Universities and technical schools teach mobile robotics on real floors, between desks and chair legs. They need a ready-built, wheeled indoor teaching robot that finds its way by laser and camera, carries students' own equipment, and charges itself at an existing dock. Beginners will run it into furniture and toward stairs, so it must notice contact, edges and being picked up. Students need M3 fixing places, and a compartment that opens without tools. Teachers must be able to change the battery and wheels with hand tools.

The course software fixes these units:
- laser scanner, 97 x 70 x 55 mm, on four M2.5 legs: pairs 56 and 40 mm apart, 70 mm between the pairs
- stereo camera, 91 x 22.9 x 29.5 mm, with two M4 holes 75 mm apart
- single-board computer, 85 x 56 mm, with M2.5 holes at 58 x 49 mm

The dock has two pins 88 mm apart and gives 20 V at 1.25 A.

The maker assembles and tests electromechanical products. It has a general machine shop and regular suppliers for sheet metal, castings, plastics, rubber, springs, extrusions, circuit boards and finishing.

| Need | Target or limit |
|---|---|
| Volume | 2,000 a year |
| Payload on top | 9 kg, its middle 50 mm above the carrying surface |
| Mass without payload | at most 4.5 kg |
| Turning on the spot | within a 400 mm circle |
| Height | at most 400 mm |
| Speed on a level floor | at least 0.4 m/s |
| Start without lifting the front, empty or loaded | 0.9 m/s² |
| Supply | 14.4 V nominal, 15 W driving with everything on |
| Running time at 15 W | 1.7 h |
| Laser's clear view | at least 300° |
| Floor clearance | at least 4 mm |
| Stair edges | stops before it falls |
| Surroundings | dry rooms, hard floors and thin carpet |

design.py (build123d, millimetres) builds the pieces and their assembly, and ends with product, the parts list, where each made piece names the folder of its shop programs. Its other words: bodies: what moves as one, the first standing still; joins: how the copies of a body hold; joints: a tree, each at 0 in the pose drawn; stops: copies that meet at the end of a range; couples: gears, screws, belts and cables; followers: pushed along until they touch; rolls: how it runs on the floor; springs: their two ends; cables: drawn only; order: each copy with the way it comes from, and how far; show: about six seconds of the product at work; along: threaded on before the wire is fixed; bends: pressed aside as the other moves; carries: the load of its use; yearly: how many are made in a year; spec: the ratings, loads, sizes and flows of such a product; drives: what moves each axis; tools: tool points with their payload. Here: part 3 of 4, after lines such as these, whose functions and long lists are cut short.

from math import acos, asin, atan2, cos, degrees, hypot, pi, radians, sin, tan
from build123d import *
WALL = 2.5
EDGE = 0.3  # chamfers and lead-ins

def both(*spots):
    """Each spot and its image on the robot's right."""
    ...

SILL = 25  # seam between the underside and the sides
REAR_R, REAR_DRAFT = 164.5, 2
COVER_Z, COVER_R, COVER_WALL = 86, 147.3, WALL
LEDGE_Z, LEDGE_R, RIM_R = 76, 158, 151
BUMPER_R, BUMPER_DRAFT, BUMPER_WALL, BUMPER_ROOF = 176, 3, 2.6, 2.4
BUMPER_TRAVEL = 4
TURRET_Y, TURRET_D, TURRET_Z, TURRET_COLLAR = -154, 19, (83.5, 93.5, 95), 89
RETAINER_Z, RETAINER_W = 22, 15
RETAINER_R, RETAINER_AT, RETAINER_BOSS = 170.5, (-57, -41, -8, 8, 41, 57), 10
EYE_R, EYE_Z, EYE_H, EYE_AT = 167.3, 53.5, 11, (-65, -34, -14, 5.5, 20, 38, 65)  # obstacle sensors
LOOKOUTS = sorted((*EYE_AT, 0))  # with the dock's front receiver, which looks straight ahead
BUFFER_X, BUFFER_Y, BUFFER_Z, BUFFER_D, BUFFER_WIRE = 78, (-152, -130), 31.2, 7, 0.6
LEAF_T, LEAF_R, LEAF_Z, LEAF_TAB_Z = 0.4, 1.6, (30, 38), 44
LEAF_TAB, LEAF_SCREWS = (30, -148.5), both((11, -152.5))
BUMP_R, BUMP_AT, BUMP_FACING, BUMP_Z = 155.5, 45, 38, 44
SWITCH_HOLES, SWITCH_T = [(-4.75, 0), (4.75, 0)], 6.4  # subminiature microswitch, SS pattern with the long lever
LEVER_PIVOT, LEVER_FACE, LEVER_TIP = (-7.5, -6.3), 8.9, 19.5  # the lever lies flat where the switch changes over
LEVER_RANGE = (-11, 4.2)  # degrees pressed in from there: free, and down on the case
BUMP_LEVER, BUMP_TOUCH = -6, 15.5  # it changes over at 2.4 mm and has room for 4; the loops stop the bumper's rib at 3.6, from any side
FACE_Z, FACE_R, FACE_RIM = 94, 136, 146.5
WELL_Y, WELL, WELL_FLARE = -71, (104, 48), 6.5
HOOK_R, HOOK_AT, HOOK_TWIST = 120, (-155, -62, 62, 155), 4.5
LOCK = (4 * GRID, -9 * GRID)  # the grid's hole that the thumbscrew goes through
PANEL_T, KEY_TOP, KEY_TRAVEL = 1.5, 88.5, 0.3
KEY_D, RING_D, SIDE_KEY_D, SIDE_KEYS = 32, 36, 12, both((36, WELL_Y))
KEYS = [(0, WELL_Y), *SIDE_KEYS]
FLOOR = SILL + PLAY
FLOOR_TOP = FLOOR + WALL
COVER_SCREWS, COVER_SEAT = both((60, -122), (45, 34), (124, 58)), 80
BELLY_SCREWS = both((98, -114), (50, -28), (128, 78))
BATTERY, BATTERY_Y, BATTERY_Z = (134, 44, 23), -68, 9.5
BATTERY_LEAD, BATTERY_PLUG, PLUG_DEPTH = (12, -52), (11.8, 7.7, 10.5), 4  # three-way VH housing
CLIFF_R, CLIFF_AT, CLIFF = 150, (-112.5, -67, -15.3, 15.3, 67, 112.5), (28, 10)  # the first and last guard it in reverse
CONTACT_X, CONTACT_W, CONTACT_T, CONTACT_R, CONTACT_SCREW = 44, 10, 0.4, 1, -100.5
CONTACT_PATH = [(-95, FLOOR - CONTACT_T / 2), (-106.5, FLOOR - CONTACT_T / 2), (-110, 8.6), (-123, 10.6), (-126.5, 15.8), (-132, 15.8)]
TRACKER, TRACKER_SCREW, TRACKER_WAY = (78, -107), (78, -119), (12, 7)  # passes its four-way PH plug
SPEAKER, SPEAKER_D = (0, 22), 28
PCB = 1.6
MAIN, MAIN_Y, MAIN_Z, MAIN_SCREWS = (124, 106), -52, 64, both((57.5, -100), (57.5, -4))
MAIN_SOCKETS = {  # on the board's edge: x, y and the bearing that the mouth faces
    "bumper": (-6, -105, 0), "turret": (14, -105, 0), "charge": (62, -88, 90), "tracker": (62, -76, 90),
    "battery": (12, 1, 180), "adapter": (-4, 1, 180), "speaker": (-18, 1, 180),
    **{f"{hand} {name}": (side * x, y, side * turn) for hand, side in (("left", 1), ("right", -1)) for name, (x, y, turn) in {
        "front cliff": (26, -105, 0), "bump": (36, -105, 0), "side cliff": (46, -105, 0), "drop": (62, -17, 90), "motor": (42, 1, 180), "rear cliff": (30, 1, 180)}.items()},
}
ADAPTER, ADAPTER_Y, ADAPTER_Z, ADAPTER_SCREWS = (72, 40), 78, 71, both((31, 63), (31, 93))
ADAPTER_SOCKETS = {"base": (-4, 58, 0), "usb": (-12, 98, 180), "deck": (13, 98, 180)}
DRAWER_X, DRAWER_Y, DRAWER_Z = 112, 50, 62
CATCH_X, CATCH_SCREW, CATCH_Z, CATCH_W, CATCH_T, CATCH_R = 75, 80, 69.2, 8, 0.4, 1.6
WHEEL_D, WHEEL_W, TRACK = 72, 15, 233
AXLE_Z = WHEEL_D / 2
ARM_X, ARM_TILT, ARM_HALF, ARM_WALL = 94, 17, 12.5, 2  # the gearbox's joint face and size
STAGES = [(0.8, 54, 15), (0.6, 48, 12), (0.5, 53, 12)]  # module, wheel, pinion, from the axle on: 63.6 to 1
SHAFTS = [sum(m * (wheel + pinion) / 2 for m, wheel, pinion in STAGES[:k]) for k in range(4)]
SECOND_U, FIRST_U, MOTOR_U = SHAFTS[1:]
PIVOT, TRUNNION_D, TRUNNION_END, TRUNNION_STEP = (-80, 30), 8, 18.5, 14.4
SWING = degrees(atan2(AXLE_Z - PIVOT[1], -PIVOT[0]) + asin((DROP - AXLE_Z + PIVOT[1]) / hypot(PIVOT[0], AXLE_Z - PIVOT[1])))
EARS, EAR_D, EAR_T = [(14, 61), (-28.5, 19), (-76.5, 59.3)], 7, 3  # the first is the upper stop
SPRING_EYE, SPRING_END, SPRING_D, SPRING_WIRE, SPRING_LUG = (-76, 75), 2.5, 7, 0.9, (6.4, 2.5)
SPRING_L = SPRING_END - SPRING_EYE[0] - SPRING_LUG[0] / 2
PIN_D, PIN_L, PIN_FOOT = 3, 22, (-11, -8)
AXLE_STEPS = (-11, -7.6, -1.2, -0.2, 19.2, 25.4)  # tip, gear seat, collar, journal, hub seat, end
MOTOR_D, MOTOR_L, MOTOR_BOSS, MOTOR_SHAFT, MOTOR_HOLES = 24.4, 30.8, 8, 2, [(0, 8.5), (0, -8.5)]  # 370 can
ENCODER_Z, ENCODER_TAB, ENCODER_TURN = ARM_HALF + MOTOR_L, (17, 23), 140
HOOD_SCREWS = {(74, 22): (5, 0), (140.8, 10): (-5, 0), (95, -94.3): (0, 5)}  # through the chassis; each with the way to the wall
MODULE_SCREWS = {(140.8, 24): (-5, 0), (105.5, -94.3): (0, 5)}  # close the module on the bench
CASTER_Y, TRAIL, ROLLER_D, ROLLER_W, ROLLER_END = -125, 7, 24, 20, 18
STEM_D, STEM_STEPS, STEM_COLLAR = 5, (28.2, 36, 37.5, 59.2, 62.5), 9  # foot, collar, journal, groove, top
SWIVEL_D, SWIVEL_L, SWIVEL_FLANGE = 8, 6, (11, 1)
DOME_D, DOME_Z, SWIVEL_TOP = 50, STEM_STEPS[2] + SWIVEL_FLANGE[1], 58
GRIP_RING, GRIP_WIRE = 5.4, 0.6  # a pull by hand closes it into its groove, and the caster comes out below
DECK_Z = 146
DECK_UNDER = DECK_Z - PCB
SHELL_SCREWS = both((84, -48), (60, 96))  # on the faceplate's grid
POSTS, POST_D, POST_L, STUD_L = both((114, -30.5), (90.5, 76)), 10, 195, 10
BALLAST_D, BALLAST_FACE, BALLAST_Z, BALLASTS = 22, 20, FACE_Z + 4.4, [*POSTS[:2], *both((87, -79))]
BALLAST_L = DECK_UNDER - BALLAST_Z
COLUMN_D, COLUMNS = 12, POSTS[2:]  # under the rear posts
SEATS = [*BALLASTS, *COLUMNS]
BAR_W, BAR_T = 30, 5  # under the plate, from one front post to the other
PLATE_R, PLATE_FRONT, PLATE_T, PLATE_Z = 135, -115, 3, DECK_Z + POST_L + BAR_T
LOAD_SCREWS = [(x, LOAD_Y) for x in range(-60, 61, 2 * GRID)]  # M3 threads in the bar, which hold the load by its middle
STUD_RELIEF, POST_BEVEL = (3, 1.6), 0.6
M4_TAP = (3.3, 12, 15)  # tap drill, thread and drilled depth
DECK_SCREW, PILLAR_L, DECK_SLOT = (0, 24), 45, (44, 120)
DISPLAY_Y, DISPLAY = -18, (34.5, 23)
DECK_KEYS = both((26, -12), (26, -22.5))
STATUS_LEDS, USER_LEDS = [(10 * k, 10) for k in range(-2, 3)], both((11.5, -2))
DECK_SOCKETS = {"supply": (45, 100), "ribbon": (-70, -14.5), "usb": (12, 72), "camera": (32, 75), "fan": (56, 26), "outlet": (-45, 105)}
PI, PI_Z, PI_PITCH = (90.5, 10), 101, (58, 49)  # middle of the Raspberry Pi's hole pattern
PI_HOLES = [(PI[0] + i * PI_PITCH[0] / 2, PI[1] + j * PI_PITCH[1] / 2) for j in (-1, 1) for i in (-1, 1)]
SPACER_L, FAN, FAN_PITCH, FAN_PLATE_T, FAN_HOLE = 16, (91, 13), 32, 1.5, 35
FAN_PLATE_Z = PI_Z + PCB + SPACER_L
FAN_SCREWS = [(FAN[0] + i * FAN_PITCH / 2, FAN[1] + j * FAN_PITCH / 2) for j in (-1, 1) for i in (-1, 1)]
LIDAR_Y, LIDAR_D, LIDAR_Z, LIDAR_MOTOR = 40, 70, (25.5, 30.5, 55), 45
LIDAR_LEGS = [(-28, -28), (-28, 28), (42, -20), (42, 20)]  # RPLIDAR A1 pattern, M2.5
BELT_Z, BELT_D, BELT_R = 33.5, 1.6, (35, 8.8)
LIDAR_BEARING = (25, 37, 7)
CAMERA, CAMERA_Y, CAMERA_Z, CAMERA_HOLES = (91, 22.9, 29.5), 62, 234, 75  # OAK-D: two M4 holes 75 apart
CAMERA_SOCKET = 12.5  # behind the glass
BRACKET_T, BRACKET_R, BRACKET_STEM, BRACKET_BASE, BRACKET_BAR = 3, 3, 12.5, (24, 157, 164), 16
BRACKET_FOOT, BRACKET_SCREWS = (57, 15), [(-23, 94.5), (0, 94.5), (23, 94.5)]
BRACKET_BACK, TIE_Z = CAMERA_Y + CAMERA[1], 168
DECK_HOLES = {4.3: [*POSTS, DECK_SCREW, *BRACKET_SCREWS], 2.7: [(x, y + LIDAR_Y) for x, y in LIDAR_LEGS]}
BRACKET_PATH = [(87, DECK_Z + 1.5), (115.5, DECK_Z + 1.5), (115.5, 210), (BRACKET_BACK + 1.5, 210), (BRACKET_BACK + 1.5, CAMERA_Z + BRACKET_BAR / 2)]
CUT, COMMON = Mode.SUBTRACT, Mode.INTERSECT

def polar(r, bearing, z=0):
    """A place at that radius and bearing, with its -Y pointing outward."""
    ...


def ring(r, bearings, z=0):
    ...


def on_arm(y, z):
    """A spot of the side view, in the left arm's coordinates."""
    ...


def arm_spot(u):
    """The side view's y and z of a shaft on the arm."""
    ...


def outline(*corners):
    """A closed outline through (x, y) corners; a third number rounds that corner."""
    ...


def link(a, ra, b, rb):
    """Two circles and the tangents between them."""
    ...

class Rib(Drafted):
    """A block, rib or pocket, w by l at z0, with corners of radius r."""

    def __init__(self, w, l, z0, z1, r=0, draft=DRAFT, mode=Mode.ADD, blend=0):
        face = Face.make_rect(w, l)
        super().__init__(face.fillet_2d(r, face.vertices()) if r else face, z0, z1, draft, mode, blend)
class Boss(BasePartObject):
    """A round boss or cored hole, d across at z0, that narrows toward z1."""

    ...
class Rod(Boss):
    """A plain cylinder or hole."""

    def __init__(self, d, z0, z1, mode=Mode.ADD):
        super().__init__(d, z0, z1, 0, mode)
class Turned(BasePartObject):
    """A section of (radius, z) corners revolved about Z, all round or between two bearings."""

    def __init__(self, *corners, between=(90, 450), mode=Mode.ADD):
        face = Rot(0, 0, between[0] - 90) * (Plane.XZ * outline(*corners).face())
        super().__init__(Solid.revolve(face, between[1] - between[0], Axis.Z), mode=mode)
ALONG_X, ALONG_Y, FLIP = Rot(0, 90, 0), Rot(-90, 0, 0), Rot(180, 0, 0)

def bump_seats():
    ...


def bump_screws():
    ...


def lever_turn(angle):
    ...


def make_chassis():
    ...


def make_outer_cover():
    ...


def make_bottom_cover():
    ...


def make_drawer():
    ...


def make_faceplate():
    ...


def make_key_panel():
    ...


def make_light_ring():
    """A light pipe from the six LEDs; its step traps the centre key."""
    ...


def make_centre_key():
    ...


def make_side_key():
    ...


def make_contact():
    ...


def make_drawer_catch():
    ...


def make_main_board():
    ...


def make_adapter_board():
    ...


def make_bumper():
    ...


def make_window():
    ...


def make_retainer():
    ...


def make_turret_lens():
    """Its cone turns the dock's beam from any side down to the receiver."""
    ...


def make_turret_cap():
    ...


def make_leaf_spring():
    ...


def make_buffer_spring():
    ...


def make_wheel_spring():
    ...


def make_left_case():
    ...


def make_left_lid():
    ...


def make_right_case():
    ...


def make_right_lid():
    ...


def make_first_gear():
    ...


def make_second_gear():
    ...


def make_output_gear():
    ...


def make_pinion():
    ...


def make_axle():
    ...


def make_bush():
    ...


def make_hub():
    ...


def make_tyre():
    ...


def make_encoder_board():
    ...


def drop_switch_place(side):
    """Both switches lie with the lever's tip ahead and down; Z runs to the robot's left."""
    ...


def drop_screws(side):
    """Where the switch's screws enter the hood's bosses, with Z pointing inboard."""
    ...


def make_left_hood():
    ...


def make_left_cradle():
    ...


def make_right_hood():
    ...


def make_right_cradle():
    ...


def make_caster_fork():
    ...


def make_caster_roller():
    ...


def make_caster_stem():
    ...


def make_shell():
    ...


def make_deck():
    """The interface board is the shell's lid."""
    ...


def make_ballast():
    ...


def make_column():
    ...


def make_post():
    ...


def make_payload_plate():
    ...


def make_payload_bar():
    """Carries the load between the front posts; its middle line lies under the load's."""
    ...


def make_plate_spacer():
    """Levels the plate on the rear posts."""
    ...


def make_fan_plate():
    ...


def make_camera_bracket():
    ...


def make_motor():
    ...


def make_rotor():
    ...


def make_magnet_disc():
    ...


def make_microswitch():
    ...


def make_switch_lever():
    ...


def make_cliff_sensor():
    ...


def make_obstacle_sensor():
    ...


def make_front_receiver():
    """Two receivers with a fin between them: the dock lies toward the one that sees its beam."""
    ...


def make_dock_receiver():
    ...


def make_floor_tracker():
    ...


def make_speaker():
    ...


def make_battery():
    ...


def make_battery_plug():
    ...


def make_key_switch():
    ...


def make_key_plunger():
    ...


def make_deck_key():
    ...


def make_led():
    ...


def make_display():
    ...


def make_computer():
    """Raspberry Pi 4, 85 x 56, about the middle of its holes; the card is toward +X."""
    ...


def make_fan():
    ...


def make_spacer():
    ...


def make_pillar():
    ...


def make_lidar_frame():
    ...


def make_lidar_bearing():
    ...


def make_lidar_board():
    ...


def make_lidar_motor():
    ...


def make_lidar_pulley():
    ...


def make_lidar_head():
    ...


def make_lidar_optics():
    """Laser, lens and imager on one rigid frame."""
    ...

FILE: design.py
def make_lidar_belt():
    path = link((0, 0), BELT_R[0], (LIDAR_MOTOR, 0), BELT_R[1]).wire()
    with BuildPart() as belt:
        with BuildSketch(Plane(path @ 0, z_dir=path % 0)):
            Circle(BELT_D / 2)
        sweep(path=path)
    return belt.part


def make_camera():
    """About the middle of its front, with Z toward its back."""
    (width, depth, height), body = CAMERA, 17
    with BuildPart() as camera:
        Rib(width, height, 0, body, r=5, draft=0)
        chamfer(camera.edges().group_by(Axis.Z)[0], 0.6)
        Rib(width - 3, height - 3, 0, 0.8, r=3.5, draft=0, mode=CUT)
        with GridLocations(5, 0, 13, 1):  # cooling fins
            Rib(2.4, height - 3, body, depth - 0.5, draft=4)
        with GridLocations(CAMERA_HOLES, 0, 2, 1):
            Boss(10, body, depth)
            Rod(4, depth - 8, depth, CUT)
        with Locations(Pos(0, height / 2, CAMERA_SOCKET) * ALONG_Y):
            Rib(8.4, 2.6, -6.5, 0, r=1.2, draft=0, mode=CUT)  # USB-C socket
            with Locations((20, 0)):
                Rod(6.35, -6, 0, CUT)  # 1/4-20 socket
    return camera.part


def make_camera_glass():
    with BuildPart() as glass:
        Rib(CAMERA[0] - 3.1, CAMERA[2] - 3.1, 0, 0.8, r=3.5, draft=0)
        with Locations((0, -5)):
            with GridLocations(CAMERA_HOLES / 2, 0, 3, 1):  # colour imager between the stereo pair
                Turned((2, 0), (3.8, 0), (3.8, 0.3), (2, 0.3), mode=CUT)
    return glass.part


def make_camera_plug():
    with BuildPart() as plug:
        Rib(8.4, 2.64, 0, 6.5, r=1.2, draft=0)
        Rib(12, 7, -4.6, 0, r=2, draft=0)
    return plug.part


def make_cable_tie():
    """Round the bracket's stem and the camera's lead behind it."""
    x, (front, back) = BRACKET_STEM / 2, (BRACKET_PATH[1][0] + side * BRACKET_T / 2 for side in (-1, 1))
    loop = outline((-x, front), (x, front), (x, back), (1.6, back + 3.7, 1.8), (-1.6, back + 3.7, 1.8), (-x, back))
    with BuildPart() as tie:
        with BuildSketch():
            offset(loop, 0.8)
            add(loop, mode=CUT)
        extrude(amount=8)
    return tie.part


# ======== Standard parts

def screw(d, length, head, height, top, socket):
    with BuildPart() as part:
        Turned((0, -length), (d * 0.35, -length), (d / 2, d * 0.15 - length), (d / 2, 0), (head / 2, 0), (head / 2, height * top), (head * 0.3, height), (0, height))
        if socket:
            with BuildSketch(Plane.XY.offset(height)):
                RegularPolygon(socket / 2, 6, major_radius=False)
            extrude(amount=-0.6 * height, mode=CUT)
        else:
            with PolarLocations(0, 2, 0, 180):
                Rib(head * 0.5, d * 0.2, height / 2, height, draft=0, mode=CUT)
    return part.part


def tapping(d, length):
    return screw(d, length, *{2.2: (4.2, 1.8), 2.9: (5.5, 2.4)}[d], 0.58, 0)


def pan_head(d, length):
    return screw(d, length, *{2.5: (5, 2.1), 3: (5.6, 2.4)}[d], 0.45, 0)


def button_head(length):
    return screw(4, length, 7.6, 2.2, 0.3, 2.5)


def nut(d):
    flats, height = {3: (5.5, 2.4), 4: (7, 3.2)}[d]
    with BuildPart() as part:
        with BuildSketch():
            RegularPolygon(flats / 2, 6, major_radius=False)
            Circle(d / 2, mode=CUT)
        extrude(amount=height)
    return part.part


def insert(d, length):
    with BuildPart() as part:
        Rod(d + 1, -length, 0)
        Rod(d, -length, 0, CUT)
    return part.part


def dowel(length):
    with BuildPart() as pin:
        Rod(PIN_D, 0, length)
        chamfer(pin.edges().filter_by(GeomType.CIRCLE), 0.3)
    return pin.part


def make_thumbscrew():
    with BuildPart() as part:
        Rod(3, -8, 0)
        Rod(12, 0, 5)
        chamfer(part.edges().group_by(Axis.Z)[-1], 0.5)
    return part.part


def make_caster_bush():
    (flange, t), r, bore = SWIVEL_FLANGE, SWIVEL_D / 2, STEM_D / 2
    with BuildPart() as bush:
        Turned((bore + EDGE, -t), (flange / 2, -t), (flange / 2, 0), (r, 0), (r, SWIVEL_L - t - EDGE), (r - EDGE, SWIVEL_L - t), (bore + EDGE, SWIVEL_L - t), (bore, SWIVEL_L - t - EDGE), (bore, EDGE - t))
    return bush.part


def make_clip():
    with BuildPart() as clip:
        with BuildSketch(Plane.XZ):
            with Locations(((GRIP_RING - GRIP_WIRE) / 2, GRIP_WIRE / 2)):
                Circle(GRIP_WIRE / 2)
        revolve(axis=Axis.Z, revolution_arc=310)
    return clip.part


# ======== Assembly

SIDES = (1, -1)  # left, right
ARMS = [Plane((side * ARM_X, 0, AXLE_Z), (0, -cos(radians(ARM_TILT)), sin(radians(ARM_TILT))), (side, 0, 0)).location for side in SIDES]
MOTORS = [arm * Pos(MOTOR_U, 0, ARM_HALF) for arm in ARMS]
ENCODERS = [arm * Pos(MOTOR_U, 0, ENCODER_Z) * Rot(0, 0, -side * ENCODER_TURN) for arm, side in zip(ARMS, SIDES)]
BUMPS = [seat * Pos(0, 0, BUMP_Z + SWITCH_T / 2) * Rot(0, 90 - side * 90, 0) * Pos(0, 0, -SWITCH_T / 2) for seat, side in zip(bump_seats(), SIDES)]
DROPS = [drop_switch_place(side) for side in SIDES]
CASTER, LIDAR = Pos(0, CASTER_Y), Pos(0, LIDAR_Y, DECK_Z)
CAMERA_PLACE = Pos(0, CAMERA_Y, CAMERA_Z) * ALONG_Y


def at(spots, z, piece, turn=Location()):
    return [Pos(*spot, z) * turn * piece for spot in spots]


def on(places, piece, shift=Location()):
    return [place * shift * piece for place in places]


if __name__ == "__main__":
    big, small, long_small, m4 = tapping(2.9, 9.5), tapping(2.2, 9.5), tapping(2.2, 13), button_head(10)
    ears = [arm * Pos(u, side * v, -EAR_T) for arm, side in zip(ARMS, SIDES) for u, v in (on_arm(*spot) for spot in EARS)]
    switch, lever = make_microswitch(), make_switch_lever()
    assembly = Compound(children=[
        make_chassis(),  # Chassis-1
        make_outer_cover(),  # Outer cover-1
        Pos(*LOCK, FACE_Z - WALL) * insert(3, 5),  # Lock insert-1
        Pos(*LOCK, FACE_Z) * make_thumbscrew(),  # Thumbscrew-1
        make_bottom_cover(),  # Bottom cover-1
        make_drawer(),  # Cargo drawer-1
        make_faceplate(),  # Faceplate-1
        Pos(0, WELL_Y, COVER_Z) * make_key_panel(),  # Key panel-1
        Pos(0, WELL_Y) * make_light_ring(),  # Light ring-1
        Pos(0, WELL_Y) * make_centre_key(),  # Centre key-1
        *at(SIDE_KEYS, 0, make_side_key()),  # Side key
        *at(KEYS, MAIN_Z + PCB, make_key_switch()),  # Key switch
        *at(KEYS, MAIN_Z + PCB, make_key_plunger()),  # Key plunger
        Pos(0, 0, MAIN_Z) * make_main_board(),  # Main board-1
        Pos(0, 0, ADAPTER_Z) * make_adapter_board(),  # Adapter board-1
        Pos(0, BATTERY_Y, BATTERY_Z) * make_battery(),  # Battery-1
        Pos(*BATTERY_LEAD, BATTERY_Z + BATTERY[2] - PLUG_DEPTH) * make_battery_plug(),  # Battery plug-1
        Pos(*SPEAKER, FLOOR_TOP) * make_speaker(),  # Speaker-1
        Pos(TRACKER) * make_floor_tracker(),  # Floor tracker-1
        *on(ring(CLIFF_R, CLIFF_AT), make_cliff_sensor()),  # Cliff sensor
        *at(both((CONTACT_X, 0)), 0, make_contact()),  # Charging contact
        *at(both((CATCH_X, 0)), 0, make_drawer_catch()),  # Drawer catch
        *at(COVER_SCREWS, COVER_SEAT + COVER_WALL, big),  # Cover screw
        *at(BELLY_SCREWS, FLOOR - 2, big, FLIP),  # Bottom screw
        *at(MAIN_SCREWS, MAIN_Z + PCB, big),  # Board screw
        *at(ADAPTER_SCREWS, ADAPTER_Z + PCB, big),  # Board screw
        *at(both((CONTACT_X, CONTACT_SCREW)), FLOOR - CONTACT_T, big, FLIP),  # Contact screw
        Pos(*TRACKER_SCREW, FLOOR - PCB) * FLIP * big,  # Tracker screw-1
        *at(both((CATCH_X, CATCH_SCREW)), CATCH_Z + CATCH_T, tapping(2.9, 6.5)),  # Catch screw

        make_bumper(),  # Bumper-1
        make_window(),  # Bumper window-1
        make_retainer(),  # Retainer-1
        Pos(0, TURRET_Y) * make_turret_lens(),  # Turret lens-1
        Pos(0, TURRET_Y) * make_turret_cap(),  # Turret cap-1
        Pos(0, TURRET_Y, TURRET_Z[0]) * make_dock_receiver(),  # Dock receiver-1
        *on(ring(EYE_R, EYE_AT, EYE_Z), make_obstacle_sensor()),  # Obstacle sensor
        polar(EYE_R, 0, EYE_Z) * make_front_receiver(),  # Front receiver-1
        *on(ring(EYE_R, LOOKOUTS, EYE_Z), tapping(2.2, 16), FLIP),  # Sensor screw
        *on(ring(RETAINER_R, RETAINER_AT, RETAINER_Z + 1.7), small, FLIP),  # Retainer screw
        make_leaf_spring(),  # Leaf spring-1
        *at(LEAF_SCREWS, LEAF_TAB_Z + LEAF_T, small),  # Leaf screw
        *at(both((BUFFER_X, BUFFER_Y[0])), BUFFER_Z, make_buffer_spring(), ALONG_Y),  # Buffer spring
        *on(BUMPS, switch),  # Bump switch
        *on(BUMPS, lever, lever_turn(BUMP_LEVER)),  # Bump lever
        *on(bump_screws(), long_small, Pos(0, 0, BUMP_Z + SWITCH_T)),  # Switch screw

        make_left_cradle(),  # Left cradle-1
        make_right_cradle(),  # Right cradle-1
        make_left_hood(),  # Left hood-1
        make_right_hood(),  # Right hood-1
        *at(both(*HOOD_SCREWS), FLOOR, tapping(2.9, 13), FLIP),  # Hood screw
        *at(both(*MODULE_SCREWS), FLOOR_TOP, big, FLIP),  # Module screw
        *on(DROPS, switch),  # Drop switch
        *on(DROPS, lever, lever_turn(LEVER_RANGE[0])),  # Drop lever
        *on(drop_screws(1) + drop_screws(-1), long_small, Pos(0, 0, SWITCH_T)),  # Switch screw
        *at(both((ARM_X + SPRING_LUG[1] / 2, SPRING_END - SPRING_L)), SPRING_EYE[1], make_wheel_spring(), ALONG_Y),  # Wheel spring
        ARMS[0] * make_left_case(),  # Left case-1
        ARMS[1] * make_right_case(),  # Right case-1
        ARMS[0] * make_left_lid(),  # Left lid-1
        ARMS[1] * make_right_lid(),  # Right lid-1
        *on(ears, small, FLIP),  # Lid screw
        *on(ARMS, make_bush()),  # Bush
        *[arm * Pos(u, 0, z) * pin for pin in [dowel(PIN_L)] for arm in ARMS for u, z in zip((SECOND_U, FIRST_U), PIN_FOOT)],  # Gear pin
        *on(MOTORS, make_motor()),  # Motor
        *on(MOTORS, make_rotor()),  # Rotor
        *[motor * Pos(*spot, -ARM_WALL) * FLIP * m3 for m3 in [pan_head(3, 5)] for motor in MOTORS for spot in MOTOR_HOLES],  # Motor screw
        *on(ENCODERS, make_encoder_board()),  # Encoder board
        *on(MOTORS, make_magnet_disc(), Pos(0, 0, MOTOR_L + 3.6)),  # Magnet disc
        *on(ARMS, make_pinion(), Pos(MOTOR_U, 0)),  # Pinion
        *on(ARMS, make_first_gear(), Pos(FIRST_U, 0)),  # First gear
        *on(ARMS, make_second_gear(), Pos(SECOND_U, 0)),  # Second gear
        *on(ARMS, make_output_gear()),  # Output gear
        *on(ARMS, make_axle()),  # Axle
        *on(ARMS, make_hub()),  # Hub
        *on(ARMS, make_tyre()),  # Tyre
        *on(ARMS, pan_head(3, 8), Pos(0, 0, AXLE_STEPS[5] + 2)),  # Hub screw

        *on([CASTER * Pos(0, 0, DOME_Z), CASTER * Pos(0, 0, SWIVEL_TOP) * FLIP], make_caster_bush()),  # Caster bush
        CASTER * make_caster_fork(),  # Caster fork-1
        CASTER * make_caster_stem(),  # Caster stem-1
        CASTER * Pos(0, 0, STEM_STEPS[3]) * make_clip(),  # Caster clip-1
        CASTER * Pos(0, TRAIL, ROLLER_D / 2) * ALONG_X * make_caster_roller(),  # Caster roller-1
        CASTER * Pos(-15, TRAIL, ROLLER_D / 2) * ALONG_X * dowel(30),  # Caster pin-1

        make_shell(),  # Shell-1
        *at(SHELL_SCREWS, FACE_Z - WALL, big, FLIP),  # Shell screw
        *at(BALLASTS, BALLAST_Z, make_ballast()),  # Ballast
        *at(COLUMNS, BALLAST_Z, make_column()),  # Column
        *at(SEATS, BALLAST_Z - 2, m4, FLIP),  # Seat screw
        Pos(*DECK_SCREW, DECK_UNDER) * make_pillar(),  # Deck pillar-1
        *at(PI_HOLES, PI_Z, insert(2.5, 4)),  # Computer insert
        Pos(*PI, PI_Z) * make_computer(),  # Computer-1
        *at(PI_HOLES[:2], PI_Z + PCB, pan_head(2.5, 6)),  # Computer screw
        *at(PI_HOLES[2:], PI_Z + PCB, make_spacer()),  # Spacer
        Pos(0, 0, FAN_PLATE_Z) * make_fan_plate(),  # Fan plate-1
        *at(PI_HOLES[2:], FAN_PLATE_Z + FAN_PLATE_T, pan_head(2.5, 6)),  # Computer screw
        Pos(*FAN, FAN_PLATE_Z + FAN_PLATE_T) * make_fan(),  # Fan-1
        *at(FAN_SCREWS, FAN_PLATE_Z, pan_head(3, 16), FLIP),  # Fan screw
        *at(FAN_SCREWS, FAN_PLATE_Z + FAN_PLATE_T + 10, nut(3)),  # Fan nut
        Pos(0, 0, DECK_UNDER) * make_deck(),  # Deck-1
        Pos(*DECK_SCREW, DECK_Z) * m4,  # Deck screw-1
        Pos(0, DISPLAY_Y, DECK_Z) * make_display(),  # Display-1
        *at(DECK_KEYS, DECK_Z, make_deck_key()),  # Deck key
        *at(STATUS_LEDS, DECK_Z, make_led()),  # Status LED
        *at(USER_LEDS, DECK_Z, make_led()),  # User LED
        LIDAR * make_lidar_frame(),  # Lidar frame-1
        LIDAR * Pos(0, 0, LIDAR_Z[1] - LIDAR_BEARING[2]) * make_lidar_bearing(),  # Lidar bearing-1
        LIDAR * make_lidar_board(),  # Lidar board-1
        LIDAR * Pos(LIDAR_MOTOR, 0) * make_lidar_motor(),  # Lidar motor-1
        LIDAR * Pos(LIDAR_MOTOR, 0) * make_lidar_pulley(),  # Lidar pulley-1
        LIDAR * make_lidar_head(),  # Lidar head-1
        LIDAR * make_lidar_optics(),  # Lidar optics-1
        LIDAR * Pos(0, 0, BELT_Z) * make_lidar_belt(),  # Lidar belt-1
        *at(DECK_HOLES[2.7], DECK_UNDER, pan_head(2.5, 6), FLIP),  # Lidar screw
        make_camera_bracket(),  # Camera bracket-1
        *at(BRACKET_SCREWS, DECK_Z + BRACKET_T, m4),  # Bracket screw
        *at(BRACKET_SCREWS, DECK_UNDER, nut(4), FLIP),  # Bracket nut
        Pos(0, 0, TIE_Z) * make_cable_tie(),  # Cable tie-1
        CAMERA_PLACE * make_camera(),  # Camera-1
        CAMERA_PLACE * make_camera_glass(),  # Camera glass-1
        Pos(0, CAMERA_Y + CAMERA_SOCKET, CAMERA_Z - CAMERA[2] / 2) * make_camera_plug(),  # Camera plug-1
        *at(both((CAMERA_HOLES / 2, BRACKET_BACK + BRACKET_T)), CAMERA_Z, m4, ALONG_Y),  # Camera screw
        *at(POSTS, DECK_Z, make_post()),  # Post
        Pos(0, 0, DECK_Z + POST_L) * make_payload_bar(),  # Payload bar-1
        *at(POSTS[2:], DECK_Z + POST_L, make_plate_spacer()),  # Plate spacer
        Pos(0, 0, PLATE_Z) * make_payload_plate(),  # Payload plate-1
        *at(POSTS, PLATE_Z + PLATE_T, button_head(16)),  # Plate screw
    ])


# ======== Product

def copies(name, last, first=1):
    return [f"{name}-{k}" for k in range(first, last + 1)]


def made(material, finish, *names):
    return {name: {"folder": name.lower().replace(" ", "_"), "material": material, "finish": finish} for name in names}


def standard(size, finish, *names):
    return {name: {"bought": size, "finish": finish} for name in names}


def unit(name, finish, grams, **more):
    return {"bought": name, "finish": finish, "grams": grams, **more}


def thread(d, pitch, start, end, male=False):
    return {"male": male, "d": d, "pitch": pitch, "from": list(start), "to": list(end)}


def put(names, way=None, travel=40, **more):
    return {"put": [names] if isinstance(names, str) else names, **({"from": list(way), "travel": travel} if way else {}), **more}


def hinge(name, base, spot, axis, **more):
    return {"name": name, "type": "hinge", "on": base, "moves": name, "at": list(spot), "axis": list(axis), **more}


def slide(name, spot, axis, travel, **more):
    return {"name": name, "type": "slide", "on": "chassis", "moves": name, "at": list(spot), "axis": list(axis), "range": [0, travel], **more}


UP, DOWN, AHEAD, BACK, LEFT, RIGHT = (0, 0, 1), (0, 0, -1), (0, -1, 0), (0, 1, 0), (1, 0, 0), (-1, 0, 0)
HANDS = [(1, "left", 1), (2, "right", -1)]  # number of the copies, name, side
CHARCOAL, BLACK, SMOKE, FROST = "#2a2a2c plastic", "#141415 plastic", "#776a68 plastic", "#a9abad plastic"
MOTOR = "DC motor 370 with knurled shaft, 12 V 7 W, 8400 rpm free, 9 mN m rated, 30 mN m at 2.2 A"
SCANNER = "RPLIDAR A1M8 laser scanner 5 V 1.5 W, with its motor and USB adapter"
OAK = "OAK-D Pro stereo camera 5 V 5.5 W"
MICROSWITCH = "subminiature microswitch with long sprung hinge lever 30 V 0.1 A"
TACT = "tact switch 6 x 6 x 5, 12 V 50 mA"

PIECES = {
    **made("ABS", CHARCOAL, "Chassis", "Outer cover", "Bottom cover", "Cargo drawer", "Bumper", "Retainer"),
    **made("ABS", BLACK, "Shell", "Turret cap"),
    **made("ABS", "#3c3e42 plastic", "Left hood", "Right hood", "Left cradle", "Right cradle"),
    **made("PC", SMOKE, "Faceplate"),
    **made("PC", "#202022 plastic", "Bumper window"),
    **made("PC", FROST, "Centre key", "Side key"),
    **made("PC", "clear", "Light ring", "Turret lens"),
    **made("acrylic", "#655a58 plastic", "Key panel"),
    **made("acrylic", "#232325 plastic", "Payload plate"),
    **made("PA6-GF30", "#27408b plastic", "Left case", "Right case", "Left lid", "Right lid"),
    **made("acetal (POM)", "#eeeadc plastic", "First gear", "Output gear"),
    **made("PA6", "#d9e6c8 plastic", "Second gear"),
    **made("PA6", BLACK, "Caster fork"),
    **made("acetal (POM)", BLACK, "Caster roller", "Hub"),
    **made("rubber NR", "black rubber", "Tyre"),
    **made("brass C360", "brass", "Pinion"),
    **made("phosphor bronze", "bronze", "Bush"),
    **made("stainless steel 303", "stainless steel", "Axle", "Caster stem"),
    **made("free-cutting steel 11SMnPb30", "zinc steel", "Ballast"),
    **made("aluminium 6061-T6", "#111112 paint", "Post", "Payload bar", "Plate spacer"),
    **made("aluminium 6061-T6", "aluminium", "Column"),
    **made("aluminium 5052-H32", "#111112 paint", "Camera bracket"),
    **made("aluminium 5052-H32", "aluminium", "Fan plate"),
    **made("stainless spring steel 301", "stainless steel", "Leaf spring", "Drawer catch"),
    **made("phosphor bronze", "nickel", "Charging contact"),
    **made("spring steel", "steel", "Wheel spring", "Buffer spring"),
    **made("FR4", "green plastic", "Main board", "Adapter board", "Encoder board"),
    **made("FR4", BLACK, "Deck"),
    **standard("TAPPING 2.9x9.5", "zinc steel", "Cover screw", "Bottom screw", "Board screw", "Contact screw", "Tracker screw", "Module screw", "Shell screw"),
    **standard("TAPPING 2.9x13", "zinc steel", "Hood screw"),
    **standard("TAPPING 2.9x6.5", "zinc steel", "Catch screw"),
    **standard("TAPPING 2.2x9.5", "zinc steel", "Retainer screw", "Leaf screw", "Lid screw"),
    **standard("TAPPING 2.2x13", "zinc steel", "Switch screw"),
    **standard("TAPPING 2.2x16", "zinc steel", "Sensor screw"),
    **standard("ISO7380 M4x10", "blackened steel", "Seat screw", "Deck screw", "Bracket screw", "Camera screw"),
    **standard("ISO7380 M4x16", "blackened steel", "Plate screw"),
    **standard("ISO7045 M2.5x6", "zinc steel", "Computer screw", "Lidar screw"),
    **standard("ISO7045 M3x5", "zinc steel", "Motor screw"),  # with a patch of thread lock
    **standard("ISO7045 M3x8", "zinc steel", "Hub screw"),  # with a patch of thread lock
    **standard("ISO7045 M3x16", "zinc steel", "Fan screw"),
    **standard("ISO4032 M3", "zinc steel", "Fan nut"),
    **standard("ISO4032 M4", "zinc steel", "Bracket nut"),
    **standard("ISO2338 3x22", "steel", "Gear pin"),
    **standard("INSERT M2.5x4", "brass", "Computer insert"),
    **standard("INSERT M3x5", "brass", "Lock insert"),
    "Thumbscrew": unit("knurled thumbscrew M3 x 8, head 12 x 5", "zinc steel", 5, threads=[thread(3, 0.5, (0, 0, 0), (0, 0, -8), True)]),
    "Caster pin": unit("grooved pin ISO 8745 3 x 30, grooved at one end", "zinc steel", 1.7),
    "Caster bush": unit("oil-filled sintered bronze bush 5 x 8 x 6 with flange 11 x 1", "bronze", 1.5),
    "Caster clip": unit("round wire snap ring 5.4 x 0.6, the grip ring of a caster's stem", "steel", 0.03, flexible=True),
    "Cable tie": unit("hook-and-loop cable tie 8 wide", BLACK, 0.5, material="PA6", flexible=True),
    "Spacer": unit("hexagon spacer M2.5 x 16, male and female", "brass", 2.5, threads=[thread(2.5, 0.45, (0, 0, 0), (0, 0, -6), True), thread(2.5, 0.45, (0, 0, SPACER_L), (0, 0, SPACER_L - 7))]),
    "Deck pillar": unit("hexagon spacer M4 x 45, female", "brass", 15, threads=[thread(4, 0.7, (0, 0, 0), (0, 0, -M4_TAP[1]))]),
    "Motor": unit(MOTOR, "zinc steel", 36, threads=[thread(3, 0.5, (*spot, 0), (*spot, 4.5)) for spot in MOTOR_HOLES]),
    "Rotor": unit(MOTOR, "steel", 18),
    "Magnet disc": unit("encoder magnet disc 13 x 2.5, 4 poles", "dark grey plastic", 1.2),
    "Battery": unit("lithium-ion pack 14.4 V 26 Wh, four 18650 cells, with protection board, thermistor and socket", "#3d7a3a plastic", 240),
    "Battery plug": unit("keyed three-way plug of the battery lead, 10 A", "#eeeadc plastic", 1),
    "Speaker": unit("speaker 28 mm 8 ohm 1 W", BLACK, 6),
    "Cliff sensor": unit("infrared cliff sensor 3.3 V 20 mA, snap-in", "#8d8f92 plastic", 4),
    "Obstacle sensor": unit("infrared reflex sensor, emitter and phototransistor with analogue output, 3.3 V 20 mA", BLACK, 1.2),
    "Front receiver": unit("twin infrared receiver module with dividing fin, 38 kHz 3.3 V", BLACK, 1),
    "Dock receiver": unit("infrared receiver module 38 kHz 3.3 V", BLACK, 0.6),
    "Floor tracker": unit("optical flow sensor 3.3 V 30 mA", BLACK, 4),
    **{f"{kind} switch": unit(MICROSWITCH, BLACK, 1.6) for kind in ("Bump", "Drop")},
    **{f"{kind} lever": unit(MICROSWITCH, "stainless steel", 0.2) for kind in ("Bump", "Drop")},
    "Key switch": unit(TACT, BLACK, 0.2),
    "Key plunger": unit(TACT, BLACK, 0.05),
    "Deck key": unit("tact switch 6 x 6 x 5, surface mount, 12 V 50 mA", "#2c2c2e plastic", 0.25),
    "Status LED": unit("LED 3528 green 2 V 10 mA", "#5be06a plastic", 0.03),
    "User LED": unit("LED 3528 amber 2 V 10 mA", FROST, 0.03),
    "Display": unit("OLED display 128 x 64, SSD1306, 3.3 V 20 mA", "#8fa3b8 plastic", 3),
    "Computer": unit("Raspberry Pi 4 B 4 GB with 32 GB card, 5 V 4 W", "#2f7d46 plastic", 46),
    "Fan": unit("fan 40 x 40 x 10, 5 V 0.4 W", BLACK, 14, material="PBT-GF30"),
    "Lidar frame": unit(SCANNER, "#202022 plastic", 32, threads=[thread(2.5, 0.45, (*spot, 0), (*spot, 7)) for spot in LIDAR_LEGS]),
    "Lidar bearing": unit(SCANNER, "steel", 22),
    "Lidar board": unit(SCANNER, "#1f7a24 plastic", 16),
    "Lidar motor": unit(SCANNER, "zinc steel", 38),
    "Lidar pulley": unit(SCANNER, "#202022 plastic", 2),
    "Lidar head": unit(SCANNER, "#202022 plastic", 34),
    "Lidar optics": unit(SCANNER, "#35363a plastic", 25),
    "Lidar belt": unit(SCANNER, "black rubber", 1, material="rubber NBR"),
    "Camera": unit(OAK, "#252527 paint", 85, threads=[thread(4, 0.7, (side * CAMERA_HOLES / 2, 0, CAMERA[1]), (side * CAMERA_HOLES / 2, 0, CAMERA[1] - 8)) for side in SIDES]),
    "Camera glass": unit(OAK, "#0d0d10 plastic", 6),
    "Camera plug": unit("angled plug of the USB-C lead", BLACK, 3),
}
for springy in ("Leaf spring", "Drawer catch", "Charging contact"):
    PIECES[springy]["flexible"] = True
PIECES["Post"]["threads"] = [thread(4, 0.7, (0, 0, -STUD_RELIEF[1]), (0, 0, -STUD_L), True), thread(4, 0.7, (0, 0, POST_L), (0, 0, POST_L - M4_TAP[1]))]
PIECES["Payload bar"]["threads"] = [thread(3, 0.5, (*spot, BAR_T), (*spot, 0)) for spot in LOAD_SCREWS]
PIECES["Ballast"]["threads"] = PIECES["Column"]["threads"] = [thread(4, 0.7, (0, 0, 0), (0, 0, M4_TAP[1])), thread(4, 0.7, (0, 0, BALLAST_L), (0, 0, BALLAST_L - M4_TAP[1]))]

KEY_CAPS = {"centre key": "Centre key-1", "left key": "Side key-1", "right key": "Side key-2"}
BODIES = {
    "chassis": ["Chassis-1"],
    "bumper": ["Bumper-1", "Bumper window-1", "Retainer-1", "Turret lens-1", "Turret cap-1", "Dock receiver-1", "Front receiver-1", *copies("Obstacle sensor", 7), *copies("Sensor screw", 8), *copies("Retainer screw", 6)],
    "drawer": ["Cargo drawer-1"],
    "caster": ["Caster fork-1", "Caster stem-1", "Caster clip-1", "Caster pin-1"],
    "roller": ["Caster roller-1"],
    "lidar": ["Lidar head-1", "Lidar optics-1"],
    "lidar pulley": ["Lidar pulley-1"],
    **{name: [cap, f"Key plunger-{k}"] for k, (name, cap) in enumerate(KEY_CAPS.items(), 1)},  # each cap only stands on its plunger
}
JOINS = [
    *[[name, "Bumper-1", "glue"] for name in ("Bumper window-1", "Turret lens-1", "Dock receiver-1")],
    ["Turret cap-1", "Turret lens-1", "glue"],
    ["Key panel-1", "Outer cover-1", "glue"],
    ["Speaker-1", "Chassis-1", "glue"],
    ["Faceplate-1", "Outer cover-1", "snap"],  # a twist lock with four sprung detents, undone by hand
    *[[name, "Chassis-1", "snap"] for name in copies("Cliff sensor", 6)],
    *[[name, "Chassis-1", "press"] for name in copies("Caster bush", 2)],
    ["Caster stem-1", "Caster fork-1", "press"],  # knurled
    ["Caster pin-1", "Caster fork-1", "press"],  # its grooves bite in the near ear; it is drawn plain
    ["Caster clip-1", "Caster stem-1", "snap"],
    *[[name, "Shell-1", "press"] for name in copies("Computer insert", 4)],  # knurled, and set with heat
    ["Lock insert-1", "Outer cover-1", "press"],  # likewise
    ["Camera plug-1", "Camera-1", "press"], ["Battery plug-1", "Battery-1", "press"],  # plugs that their sockets' springs hold
    ["Cable tie-1", "Camera bracket-1", "tie"],
    *[[name, "Main board-1", "solder"] for name in copies("Key switch", 3)],
    *[[name, "Deck-1", "solder"] for name in ("Display-1", *copies("Deck key", 4), *copies("Status LED", 5), *copies("User LED", 2))],
]

JOINTS = [
    slide("bumper", (0, -BUMPER_R, SILL), BACK, BUMPER_TRAVEL),  # once hit it also floats 2 mm to either side
    slide("drawer", (0, DRAWER_Y, SILL), BACK, REAR_R - DRAWER_Y, comes_out=True, holds_by=["Drawer catch-1", "Cargo drawer-1"]),
    hinge("caster", "chassis", (0, CASTER_Y, STEM_STEPS[2]), UP),
    hinge("roller", "caster", (0, CASTER_Y + TRAIL, ROLLER_D / 2), LEFT),
    hinge("lidar", "chassis", (0, LIDAR_Y, DECK_Z + LIDAR_Z[1]), UP),
    hinge("lidar pulley", "chassis", (LIDAR_MOTOR, LIDAR_Y, DECK_Z + LIDAR_Z[1]), UP),
    *[slide(name, (*spot, KEY_TOP), DOWN, KEY_TRAVEL, holds_by=[f"Key switch-{k}", f"Key plunger-{k}"]) for k, (name, spot) in enumerate(zip(KEY_CAPS, KEYS), 1)],
]
STOPS = [
    *[{"joint": "bumper", "at": end, "between": ["Bumper-1", "Outer cover-1"]} for end in (0, BUMPER_TRAVEL)],
    {"joint": "drawer", "at": 0, "between": ["Cargo drawer-1", "Chassis-1"]},
    *[{"joint": name, "at": end, "between": [f"Key plunger-{k}", f"Key switch-{k}"]} for k, name in enumerate(KEY_CAPS, 1) for end in (0, KEY_TRAVEL)],
]
COUPLES = [{"follows": "lidar pulley", "drive": "lidar", "between": ["Lidar pulley-1", "Lidar head-1"], "belt": "Lidar belt-1"}]
DRIVES = [{"joint": "lidar", "by": ["Lidar motor-1", "Lidar pulley-1"], "rated": 0.006, "peak": 0.02, "speed": 3600, "brake": False}]
SPRINGS = [{"copy": f"Buffer spring-{k}", "from": ["bumper", [side * BUFFER_X, BUFFER_Y[0], BUFFER_Z]], "to": ["chassis", [side * BUFFER_X, BUFFER_Y[1], BUFFER_Z]]} for k, _, side in HANDS]
FOLLOWERS, MODULE_STEPS = [], []

for k, hand, side in HANDS:
    case, lid, hood, cradle = (f"{hand.capitalize()} {piece}-1" for piece in ("case", "lid", "hood", "cradle"))
    pins, lid_screws, motor_screws = copies("Gear pin", 2 * k, 2 * k - 1), copies("Lid screw", 3 * k, 3 * k - 2), copies("Motor screw", 2 * k, 2 * k - 1)
    arm, train = f"{hand} arm", [f"{hand} {name}" for name in ("wheel", "second gear", "first gear", "rotor")]
    gears = [f"{name}-{k}" for name in ("Output gear", "Second gear", "First gear", "Pinion")]
    outboard, inboard, spring_x = (side, 0, 0), (-side, 0, 0), side * (ARM_X + SPRING_LUG[1] / 2)
    BODIES[arm] = [case, lid, f"Bush-{k}", f"Motor-{k}", f"Encoder board-{k}", *pins, *lid_screws, *motor_screws]
    BODIES |= dict(zip(train, ([gears[0], f"Axle-{k}", f"Hub-{k}", f"Tyre-{k}", f"Hub screw-{k}"], [gears[1]], [gears[2]], [gears[3], f"Rotor-{k}", f"Magnet disc-{k}"])))
    JOINS += [[name, case, "press"] for name in (f"Bush-{k}", *pins)]  # the bush is knurled; the pins are shut in between case and lid
    JOINS += [[gears[3], f"Rotor-{k}", "press"], [f"Magnet disc-{k}", f"Rotor-{k}", "press"]]
    JOINS += [[f"Tyre-{k}", f"Hub-{k}", "press"]]  # stretched over the rim's ridge and keys
    JOINS += [[f"Encoder board-{k}", f"Motor-{k}", "solder"]]  # to the motor's two tags, which aren't drawn
    JOINTS += [hinge(arm, "chassis", (side * ARM_X, *PIVOT), RIGHT, range=[0, SWING], lifted=True)]
    JOINTS += [hinge(name, arm, (side * (TRACK / 2 if u == 0 else ARM_X), *arm_spot(u)), LEFT) for name, u in zip(train, SHAFTS)]
    STOPS += [{"joint": arm, "at": 0, "between": [case, hood]}, {"joint": arm, "at": SWING, "between": [lid, hood]}]
    COUPLES += [{"follows": train[i + 1], "drive": train[i], "ratio": -wheel / pinion, "between": [gears[i + 1], gears[i]]} for i, (_, wheel, pinion) in enumerate(STAGES)]
    DRIVES += [{"joint": train[0], "by": [f"Motor-{k}", f"Rotor-{k}"], "rated": 0.45, "peak": 1.45, "speed": 732, "brake": False}]
    SPRINGS += [{"copy": f"Wheel spring-{k}", "from": [arm, [spring_x, SPRING_END - SPRING_L, SPRING_EYE[1]]], "to": ["chassis", [spring_x, SPRING_END, SPRING_EYE[1]]]}]
    for kind, place, rest, cam in (("Bump", BUMPS[k - 1], BUMP_LEVER, "Bumper-1"), ("Drop", DROPS[k - 1], LEVER_RANGE[0], lid)):
        name, pair, pivot = f"{hand} {kind.lower()} lever", [f"{kind} lever-{k}", f"{kind} switch-{k}"], Plane(place * Pos(*LEVER_PIVOT, SWITCH_T / 2))
        BODIES[name] = pair[:1]
        JOINTS += [hinge(name, "chassis", pivot.origin, pivot.z_dir, range=[end - rest for end in LEVER_RANGE], holds_by=pair)]
        FOLLOWERS += [{"joint": name, "between": [pair[0], cam], "toward": -1}]
    MODULE_STEPS += [
        {"group": f"{hand} motor", "steps": [put([f"Motor-{k}", f"Rotor-{k}"]), put(gears[3], inboard), put(f"Encoder board-{k}", outboard), put(f"Magnet disc-{k}", outboard)]},
        {"group": f"{hand} wheel", "steps": [put(f"Hub-{k}"), put(f"Tyre-{k}", outboard)]},
        {"group": arm, "steps": [
            put(case), put(f"Bush-{k}", outboard), put(pins, inboard), put(f"@{hand} motor", outboard), put(motor_screws, inboard),
            put(gears[2], inboard), put(gears[1], inboard), put(f"Axle-{k}", inboard, 50), put(gears[0], inboard), put(lid, inboard), put(lid_screws, inboard),
            put(f"@{hand} wheel", outboard), put(f"Hub screw-{k}", outboard)]},
        {"group": f"{hand} hood", "steps": [put(hood), put([f"Drop switch-{k}", f"Drop lever-{k}"], inboard), put(copies("Switch screw", 2 * k + 4, 2 * k + 3), inboard)]},
        {"group": f"{hand} module", "steps": [
            put(cradle), put(f"@{arm}", UP, 90), put(f"@{hand} hood", UP, 70), put(copies("Module screw", 4)[k - 1::2], DOWN), put(f"Wheel spring-{k}", UP)]},
        put(f"@{hand} module", UP, 90), put(copies("Hood screw", 6)[k - 1::2], DOWN),
    ]

ORDER = [
    put("Chassis-1"), put("Caster bush-1", DOWN), put("Caster bush-2", UP),
    put(copies("Cliff sensor", 6), DOWN), put("Floor tracker-1", DOWN), put("Tracker screw-1", DOWN),
    put(copies("Charging contact", 2), DOWN), put(copies("Contact screw", 2), DOWN), put("Speaker-1", UP),
    *[put([f"Bump switch-{k}", f"Bump lever-{k}"], UP) for k in (1, 2)], put(copies("Switch screw", 4), UP),
    put("Leaf spring-1", UP), put(copies("Leaf screw", 2), UP), put(copies("Drawer catch", 2), UP), put(copies("Catch screw", 2), UP),
    *MODULE_STEPS,
    {"group": "main board", "steps": [put("Main board-1"), *[put([f"Key switch-{k}", f"Key plunger-{k}"], UP) for k in (1, 2, 3)]]},
    put("@main board", UP), put("Adapter board-1", UP), put(copies("Board screw", 8), UP),
    {"group": "outer cover", "steps": [put("Outer cover-1"), put("Lock insert-1", UP)]},
    put("@outer cover", UP, 80), put(copies("Cover screw", 6), UP),
    put(list(KEY_CAPS.values()), UP), put("Light ring-1", UP), put("Key panel-1", UP),
    {"group": "bumper", "steps": [
        put("Bumper-1"), put("Bumper window-1", AHEAD, 150), put("Dock receiver-1", UP), put("Turret lens-1", UP), put("Turret cap-1", UP),
        *[put(name, polar(-1, bearing).position) for name, bearing in zip(copies("Obstacle sensor", 7), EYE_AT)], put("Front receiver-1", BACK), put(copies("Sensor screw", 8), DOWN, 60)]},
    put("@bumper", UP, 80), put(copies("Buffer spring", 2), DOWN), put("Retainer-1", DOWN), put(copies("Retainer screw", 6), DOWN),
    {"group": "battery", "steps": [put("Battery-1"), put("Battery plug-1", UP, 15)]},
    put("@battery", DOWN), put("Bottom cover-1", DOWN), put(copies("Bottom screw", 6), DOWN), put("Cargo drawer-1", BACK, 130),
    {"group": "caster", "steps": [put("Caster fork-1"), put("Caster stem-1", UP), put("Caster clip-1", UP, 15), put("Caster roller-1", DOWN), put("Caster pin-1", LEFT)]},
    put("@caster", DOWN, 70),
    {"group": "shell", "steps": [
        put("Shell-1"), put(copies("Computer insert", 4), UP, 60), put([*copies("Ballast", 4), *copies("Column", 2)], UP, 60), put(copies("Seat screw", 6), DOWN),
        put("Faceplate-1", DOWN), put(copies("Shell screw", 4), DOWN)]},
    put("@shell", UP, turn={"at": [0, 0, FACE_Z], "axis": list(UP), "angle": -HOOK_TWIST}),
    put("Thumbscrew-1", UP),
    put("Computer-1", UP, 60), put([*copies("Computer screw", 2), *copies("Spacer", 2)], UP, 60),
    {"group": "fan", "steps": [put("Fan plate-1"), put("Fan-1", UP), put(copies("Fan screw", 4), DOWN), put(copies("Fan nut", 4), UP)]},
    put("@fan", UP), put(copies("Computer screw", 4, 3), UP),
    {"group": "camera", "steps": [put("Camera bracket-1"), put(["Camera-1", "Camera glass-1"], AHEAD), put(copies("Camera screw", 2), BACK), put("Camera plug-1", DOWN, 15), put("Cable tie-1", in_place="wound")]},
    {"group": "deck", "steps": [
        put("Deck-1"), put(["Display-1", *copies("Deck key", 4), *copies("Status LED", 5), *copies("User LED", 2)], UP),
        put("Deck screw-1", UP), put("Deck pillar-1", DOWN), put("@camera", UP), put(copies("Bracket screw", 3), UP, 20), put(copies("Bracket nut", 3), DOWN),
        put([f"Lidar {part}-1" for part in ("frame", "bearing", "board", "motor", "pulley", "head", "optics", "belt")], path=[[0, 0, 8], [0, -100, 0]]), put(copies("Lidar screw", 4), DOWN)]},
    put("@deck", UP, 60),
    put(copies("Post", 4), UP), put("Payload bar-1", UP), put(copies("Plate spacer", 2), UP), put("Payload plate-1", UP), put(copies("Plate screw", 4), UP),
]


def course(points):
    """The places of a lead's points, and its direction at each."""
    spots = [Vector(point[:3]) for point in points]
    legs = [(b - a).normalized() for a, b in zip(spots, spots[1:])]
    return zip(spots, [legs[0], *[(a + b).normalized() for a, b in zip(legs, legs[1:])], legs[-1]])


def lead(d, finish, *points):
    """A cable through points on the chassis; a fourth item names another body."""
    return {"d": d, "finish": finish, "through": [[point[3] if len(point) > 3 else "chassis", list(spot), list(way)] for point, (spot, way) in zip(points, course(points))]}


def twin(d, *points, across=LEFT):
    """A red and a black core, side by side."""
    across, pairs = Vector(across), []
    for spot, way in course(points):
        across = (across - way * across.dot(way)).normalized()
        pairs.append([tuple(spot + across * (side * (d + 0.1) / 2)) for side in SIDES])
    return [lead(d, finish, *core) for finish, core in zip((RED, BLACK), zip(*pairs))]


def into(socket, z=MAIN_Z, run=4, depth=1, aside=0):
    """The last two points of a lead that goes into a socket on a board's edge."""
    x, y, bearing = socket
    mouth = Pos(x, y, z + PCB + 2.4)
    return [tuple((mouth * polar(out, bearing) * Pos(aside, 0)).position) for out in (run, -depth)]


def up_to(socket, run):
    """The last two points of a lead that goes into a socket under the deck."""
    return [(*DECK_SOCKETS[socket], DECK_UNDER - down) for down in (run, 0)]


def spot_on(place, x, y, z, *body):
    return (*(place * Pos(x, y, z)).position, *body)


def flipped(side, *points):
    return [(side * x, *rest) for x, *rest in points]


# Supply rails
#   VBAT  battery, 14.4 V, through a 6.3 A fuse, a current monitor and the power switch on the main board: both motor bridges (2.1 A each at the peak), adapter
#   5 V   step-down on the main board, 2 A: ring LEDs, speaker amplifier, and a 3.3 V regulator for controller, radio, inertial unit, encoders and the base's sensors
#   5 V   step-down on the adapter, 3 A: computer through the USB-C lead; its ports, which give 1.2 A, feed only the lidar (0.3 A, 0.6 as it starts)
#   VBAT  adapter outlet, 2 A fuse: deck, which makes 12 V 0.3 A, 5 V 2 A (hub, fan, outlet), 3.3 V 0.25 A, and a second 5 V 2 A for the camera (1.1 A) through its Y-lead
#   dock  contacts, 20 V 1.25 A: a BQ24650 charger on the main board, 1.2 A to 16.8 V, on the battery's side of the power switch. It needs no controller:
#         it revives a flat pack, stops at a tenth of the current, and waits while the thermistor is too hot or cold
# Drivers and inputs on the main board
#   left and right motor: a DRV8871 each, six-core lead with the encoder's two Hall signals; braking is by shorting (both inputs high), there is no brake
#   cliff sensors, bump and drop switches, floor tracker, speaker, turret's dock receiver: a lead each
#   obstacle sensors and the front dock receiver: the bumper's twelve-core harness, with a core for each output; an ADS7828 reads the seven sensors
#   centre key: stop; it sets a latch that holds all four bridge inputs high until the controller is told to go on. The controller brakes the same way
#         on a cliff, bump or drop: from 0.31 m/s, its limit while the cliff sensors guard it, the robot stops in 14 mm, or 25 with its load
#   power switch: the centre key turns it on; the controller holds it on, and lets go after a long press or at 12 V
# Grey and USB leads are sheathed and have several cores, and plugs on the boards aren't drawn
# On the deck: display, four keys and seven LEDs by a round 40-way lead; the fan's lead; the hub by a USB lead. The lidar drives its own motor.
GREY, RED = "dark grey plastic", "#b3261e plastic"
EYES = ring(EYE_R, LOOKOUTS, EYE_Z + EYE_H - 3)
PI_PORT, PI_HEADER = PI[0] + PI_PITCH[0] / 2 - 80, (PI[0], PI[1] - 24.5)
CONTACT_TAG = (CONTACT_PATH[0][0] - 1, FLOOR - CONTACT_T - 0.8)
# The loop lets the battery come out 50 mm, to be unplugged
BATTERY_WAY = [(*BATTERY_LEAD, BATTERY_Z + BATTERY[2] - PLUG_DEPTH), (*BATTERY_LEAD, 35), (*BATTERY_LEAD, 41), (12, -41, 50), (12, -10, 46), (12, 26, 44), (12, 38, 56), (12, 27, 68), *into(MAIN_SOCKETS["battery"], run=7, depth=9)]
CABLES = [
    *twin(2.2, *BATTERY_WAY), lead(1.2, GREY, *[(x - 3.2, y, z) for x, y, z in BATTERY_WAY]),  # with the thermistor's core
    # both contacts come soldered to one harness, whose plug goes up through the floor
    lead(1.6, RED, (CONTACT_X, *CONTACT_TAG), (39, -97, 22), (33, -100, 21.5), (29, -100.5, 27), (32, -98, 37), (44, -91, 43), (62, -89.2, 48), (72, -89.2, 58), (70, -89.2, 66), *into(MAIN_SOCKETS["charge"], run=3, aside=-1.2)),
    lead(1.6, BLACK, (-CONTACT_X, *CONTACT_TAG), (-34, -95, 23), (0, -94.5, 23), (15, -95, 21), (23, -97, 21), (27, -98, 27), (30, -96, 37), (42, -89, 43), (62, -86.8, 48), (72, -86.8, 58), (70, -86.8, 66),
         *into(MAIN_SOCKETS["charge"], run=3, aside=1.2)),
    lead(1.6, GREY, (*TRACKER, FLOOR), (*TRACKER, 36), (76, -101, 54), (75, -94, 69), (75, -84, 73), (72, -77.5, 70), *into(MAIN_SOCKETS["tracker"], run=3)),
    *twin(1.2, (*SPEAKER, FLOOR_TOP + 6), (*SPEAKER, 40), (-10, 24, 56), (-17, 16, 66), *into(MAIN_SOCKETS["speaker"])),
    lead(3, GREY, *into(MAIN_SOCKETS["adapter"])[::-1], (-4, 28, 71), *into(ADAPTER_SOCKETS["base"], ADAPTER_Z, 8)),
    # The bumper's two leads are plugged in before the cover goes on, with the bumper lying 100 mm ahead; their loops then lie under the main board
    lead(3.5, GREY, spot_on(EYES[3], 0, 2.8, -5, "bumper"), spot_on(EYES[3], -0.5, 9, -5, "bumper"), (-9, -146, 55), (-27, -126, 50), (-39, -102, 46), (-38, -80, 44), (-23, -70, 44), (-8, -83, 44),
         (-6, -105, 45), (-6, -114, 48.5), (-6, -117.5, 56.5), (-6, -114, 64.7), *into(MAIN_SOCKETS["bumper"], run=1.5)),
    lead(1.6, GREY, (0, TURRET_Y, TURRET_Z[0], "bumper"), (0, TURRET_Y, LEDGE_Z, "bumper"), (4, -148, 67), (18, -130, 58), (26, -106, 54), (30, -82, 53), (20, -70, 53), (10, -82, 53),
         (11, -104, 54), (13, -115, 59), (14, -114, 66), *into(MAIN_SOCKETS["turret"], run=3)),
    *[lead(2, GREY, spot_on(a, 1.5, 2.8, 0, "bumper"), spot_on(a, 2.5, 4.5, 0, "bumper"), spot_on(polar(EYE_R - 7, (p + q) / 2, EYE_Z + EYE_H - 3), 0, 0, 0, "bumper"),
           spot_on(b, -2.5, 4.5, 0, "bumper"), spot_on(b, -1.5, 2.8, 0, "bumper"))
      for a, b, p, q in zip(EYES, EYES[1:], LOOKOUTS, LOOKOUTS[1:])],
    # through the faceplate to the computer
    lead(3.5, BLACK, *into(ADAPTER_SOCKETS["usb"], ADAPTER_Z - 0.8)[::-1], (-12, 110.5, 77.5), (-12, 114.5, 87), (-12, 116, 100), (-13, 128, 113), (-13, 144, 115), (-9, 153.5, 116), (0, 157, 116), (9, 153.5, 116),
         (13, 144, 116), (14, 126, 114), (26, 96, 110), (60, 62, 106), (97, 56.5, 104.2), (108, 52.5, 104.2), (111.8, 44, 104.2), (111.8, PI[1] + 29.2, 104.2)),
    # Every lead to the deck has a loop in the shell, and is plugged in with the deck held 120 mm up
    *twin(1.6, *into(ADAPTER_SOCKETS["deck"], ADAPTER_Z)[::-1], (13, 112, 85), (12, 111, 100), (11, 106, 114), (16, 92, 123), (24, 64, 124), (48, 52, 122), (73, 56, 121), (77, 78, 121), (62, 95, 123), (48, 99.5, 129), *up_to("supply", 7)),
    lead(6, "grey plastic", (*PI_HEADER, PI_Z + PCB + 8.5), (*PI_HEADER, 114), (85.5, -15, 126), (69, -16, 133.5), (45, -20, 125), (15, -22, 109), (-15, -10, 102), (-28, 18, 101), (-52, 36, 101), (-75, 24, 101), (-76, 2, 106), (-71, -12, 119), *up_to("ribbon", 11)),
    *twin(1.2, (FAN[0] - 20.6, 22, 125), (65, 22, 125), (50, 12, 124), (32, -2, 124), (14, -3, 126), (10, 12, 128), (22, 34, 129), (38, 43, 128), (52, 36, 129), (55.5, 28, 133), *up_to("fan", 5), across=UP),
    lead(3, BLACK, (PI_PORT, 29, 114), (28, 29, 114), (14, 38, 114), (-10, 48, 114), (-34, 54, 114), (-44, 68, 111), (-32, 81, 106), (-10, 78, 101), (5, 73, 102), (12, 72, 113), *up_to("usb", 20)),
    lead(3, BLACK, (-10, LIDAR_Y + 24, 164), (-10, 74, 164), (-17, 100, 165), (-17, 116, 164), (-17, 126, 151), (-17, 126, 140), (-19, 118, 127), (-34, 104, 120), (-58, 86, 114), (-64, 64, 110), (-46, 49, 107),
         (-14, 44, 107), (12, 38, 107), (27, 29, 107), (PI_PORT, 29, 107)),
    lead(3.5, BLACK, (-2, CAMERA_Y + CAMERA_SOCKET + 3.5, 217), (-8.5, 84, 216.5), (-11, 92, 215.5), (-9, 101, 214.8), (-4, 112, 214.3), (-1, 121.5, 203), (0, 119, TIE_Z + 14), (0, 119, TIE_Z + 4), (0, 119, TIE_Z - 6), (-3, 125, 142),
         (-4, 115, 128), (-18, 96, 127), (-42, 74, 126), (-56, 46, 124), (-46, 18, 119), (-18, 8, 116), (10, 9.5, 114), (26, 9.5, 114), (PI_PORT, 9.5, 114)),
    # the power branch of the camera's Y-lead; the computer's 5 V isn't wired through
    lead(2.4, BLACK, (PI_PORT, 13, 114), (29, 13.5, 113.5), (19, 18, 107), (15, 30, 100.5), (20, 46, 99.5), (38, 52, 99.5), (52, 62, 99.5), (46, 80, 100), (30, 82, 101), (19, 70, 105), (26, 58, 111), (37.5, 63, 116), (34, 74, 125), *up_to("camera", 9)),
]
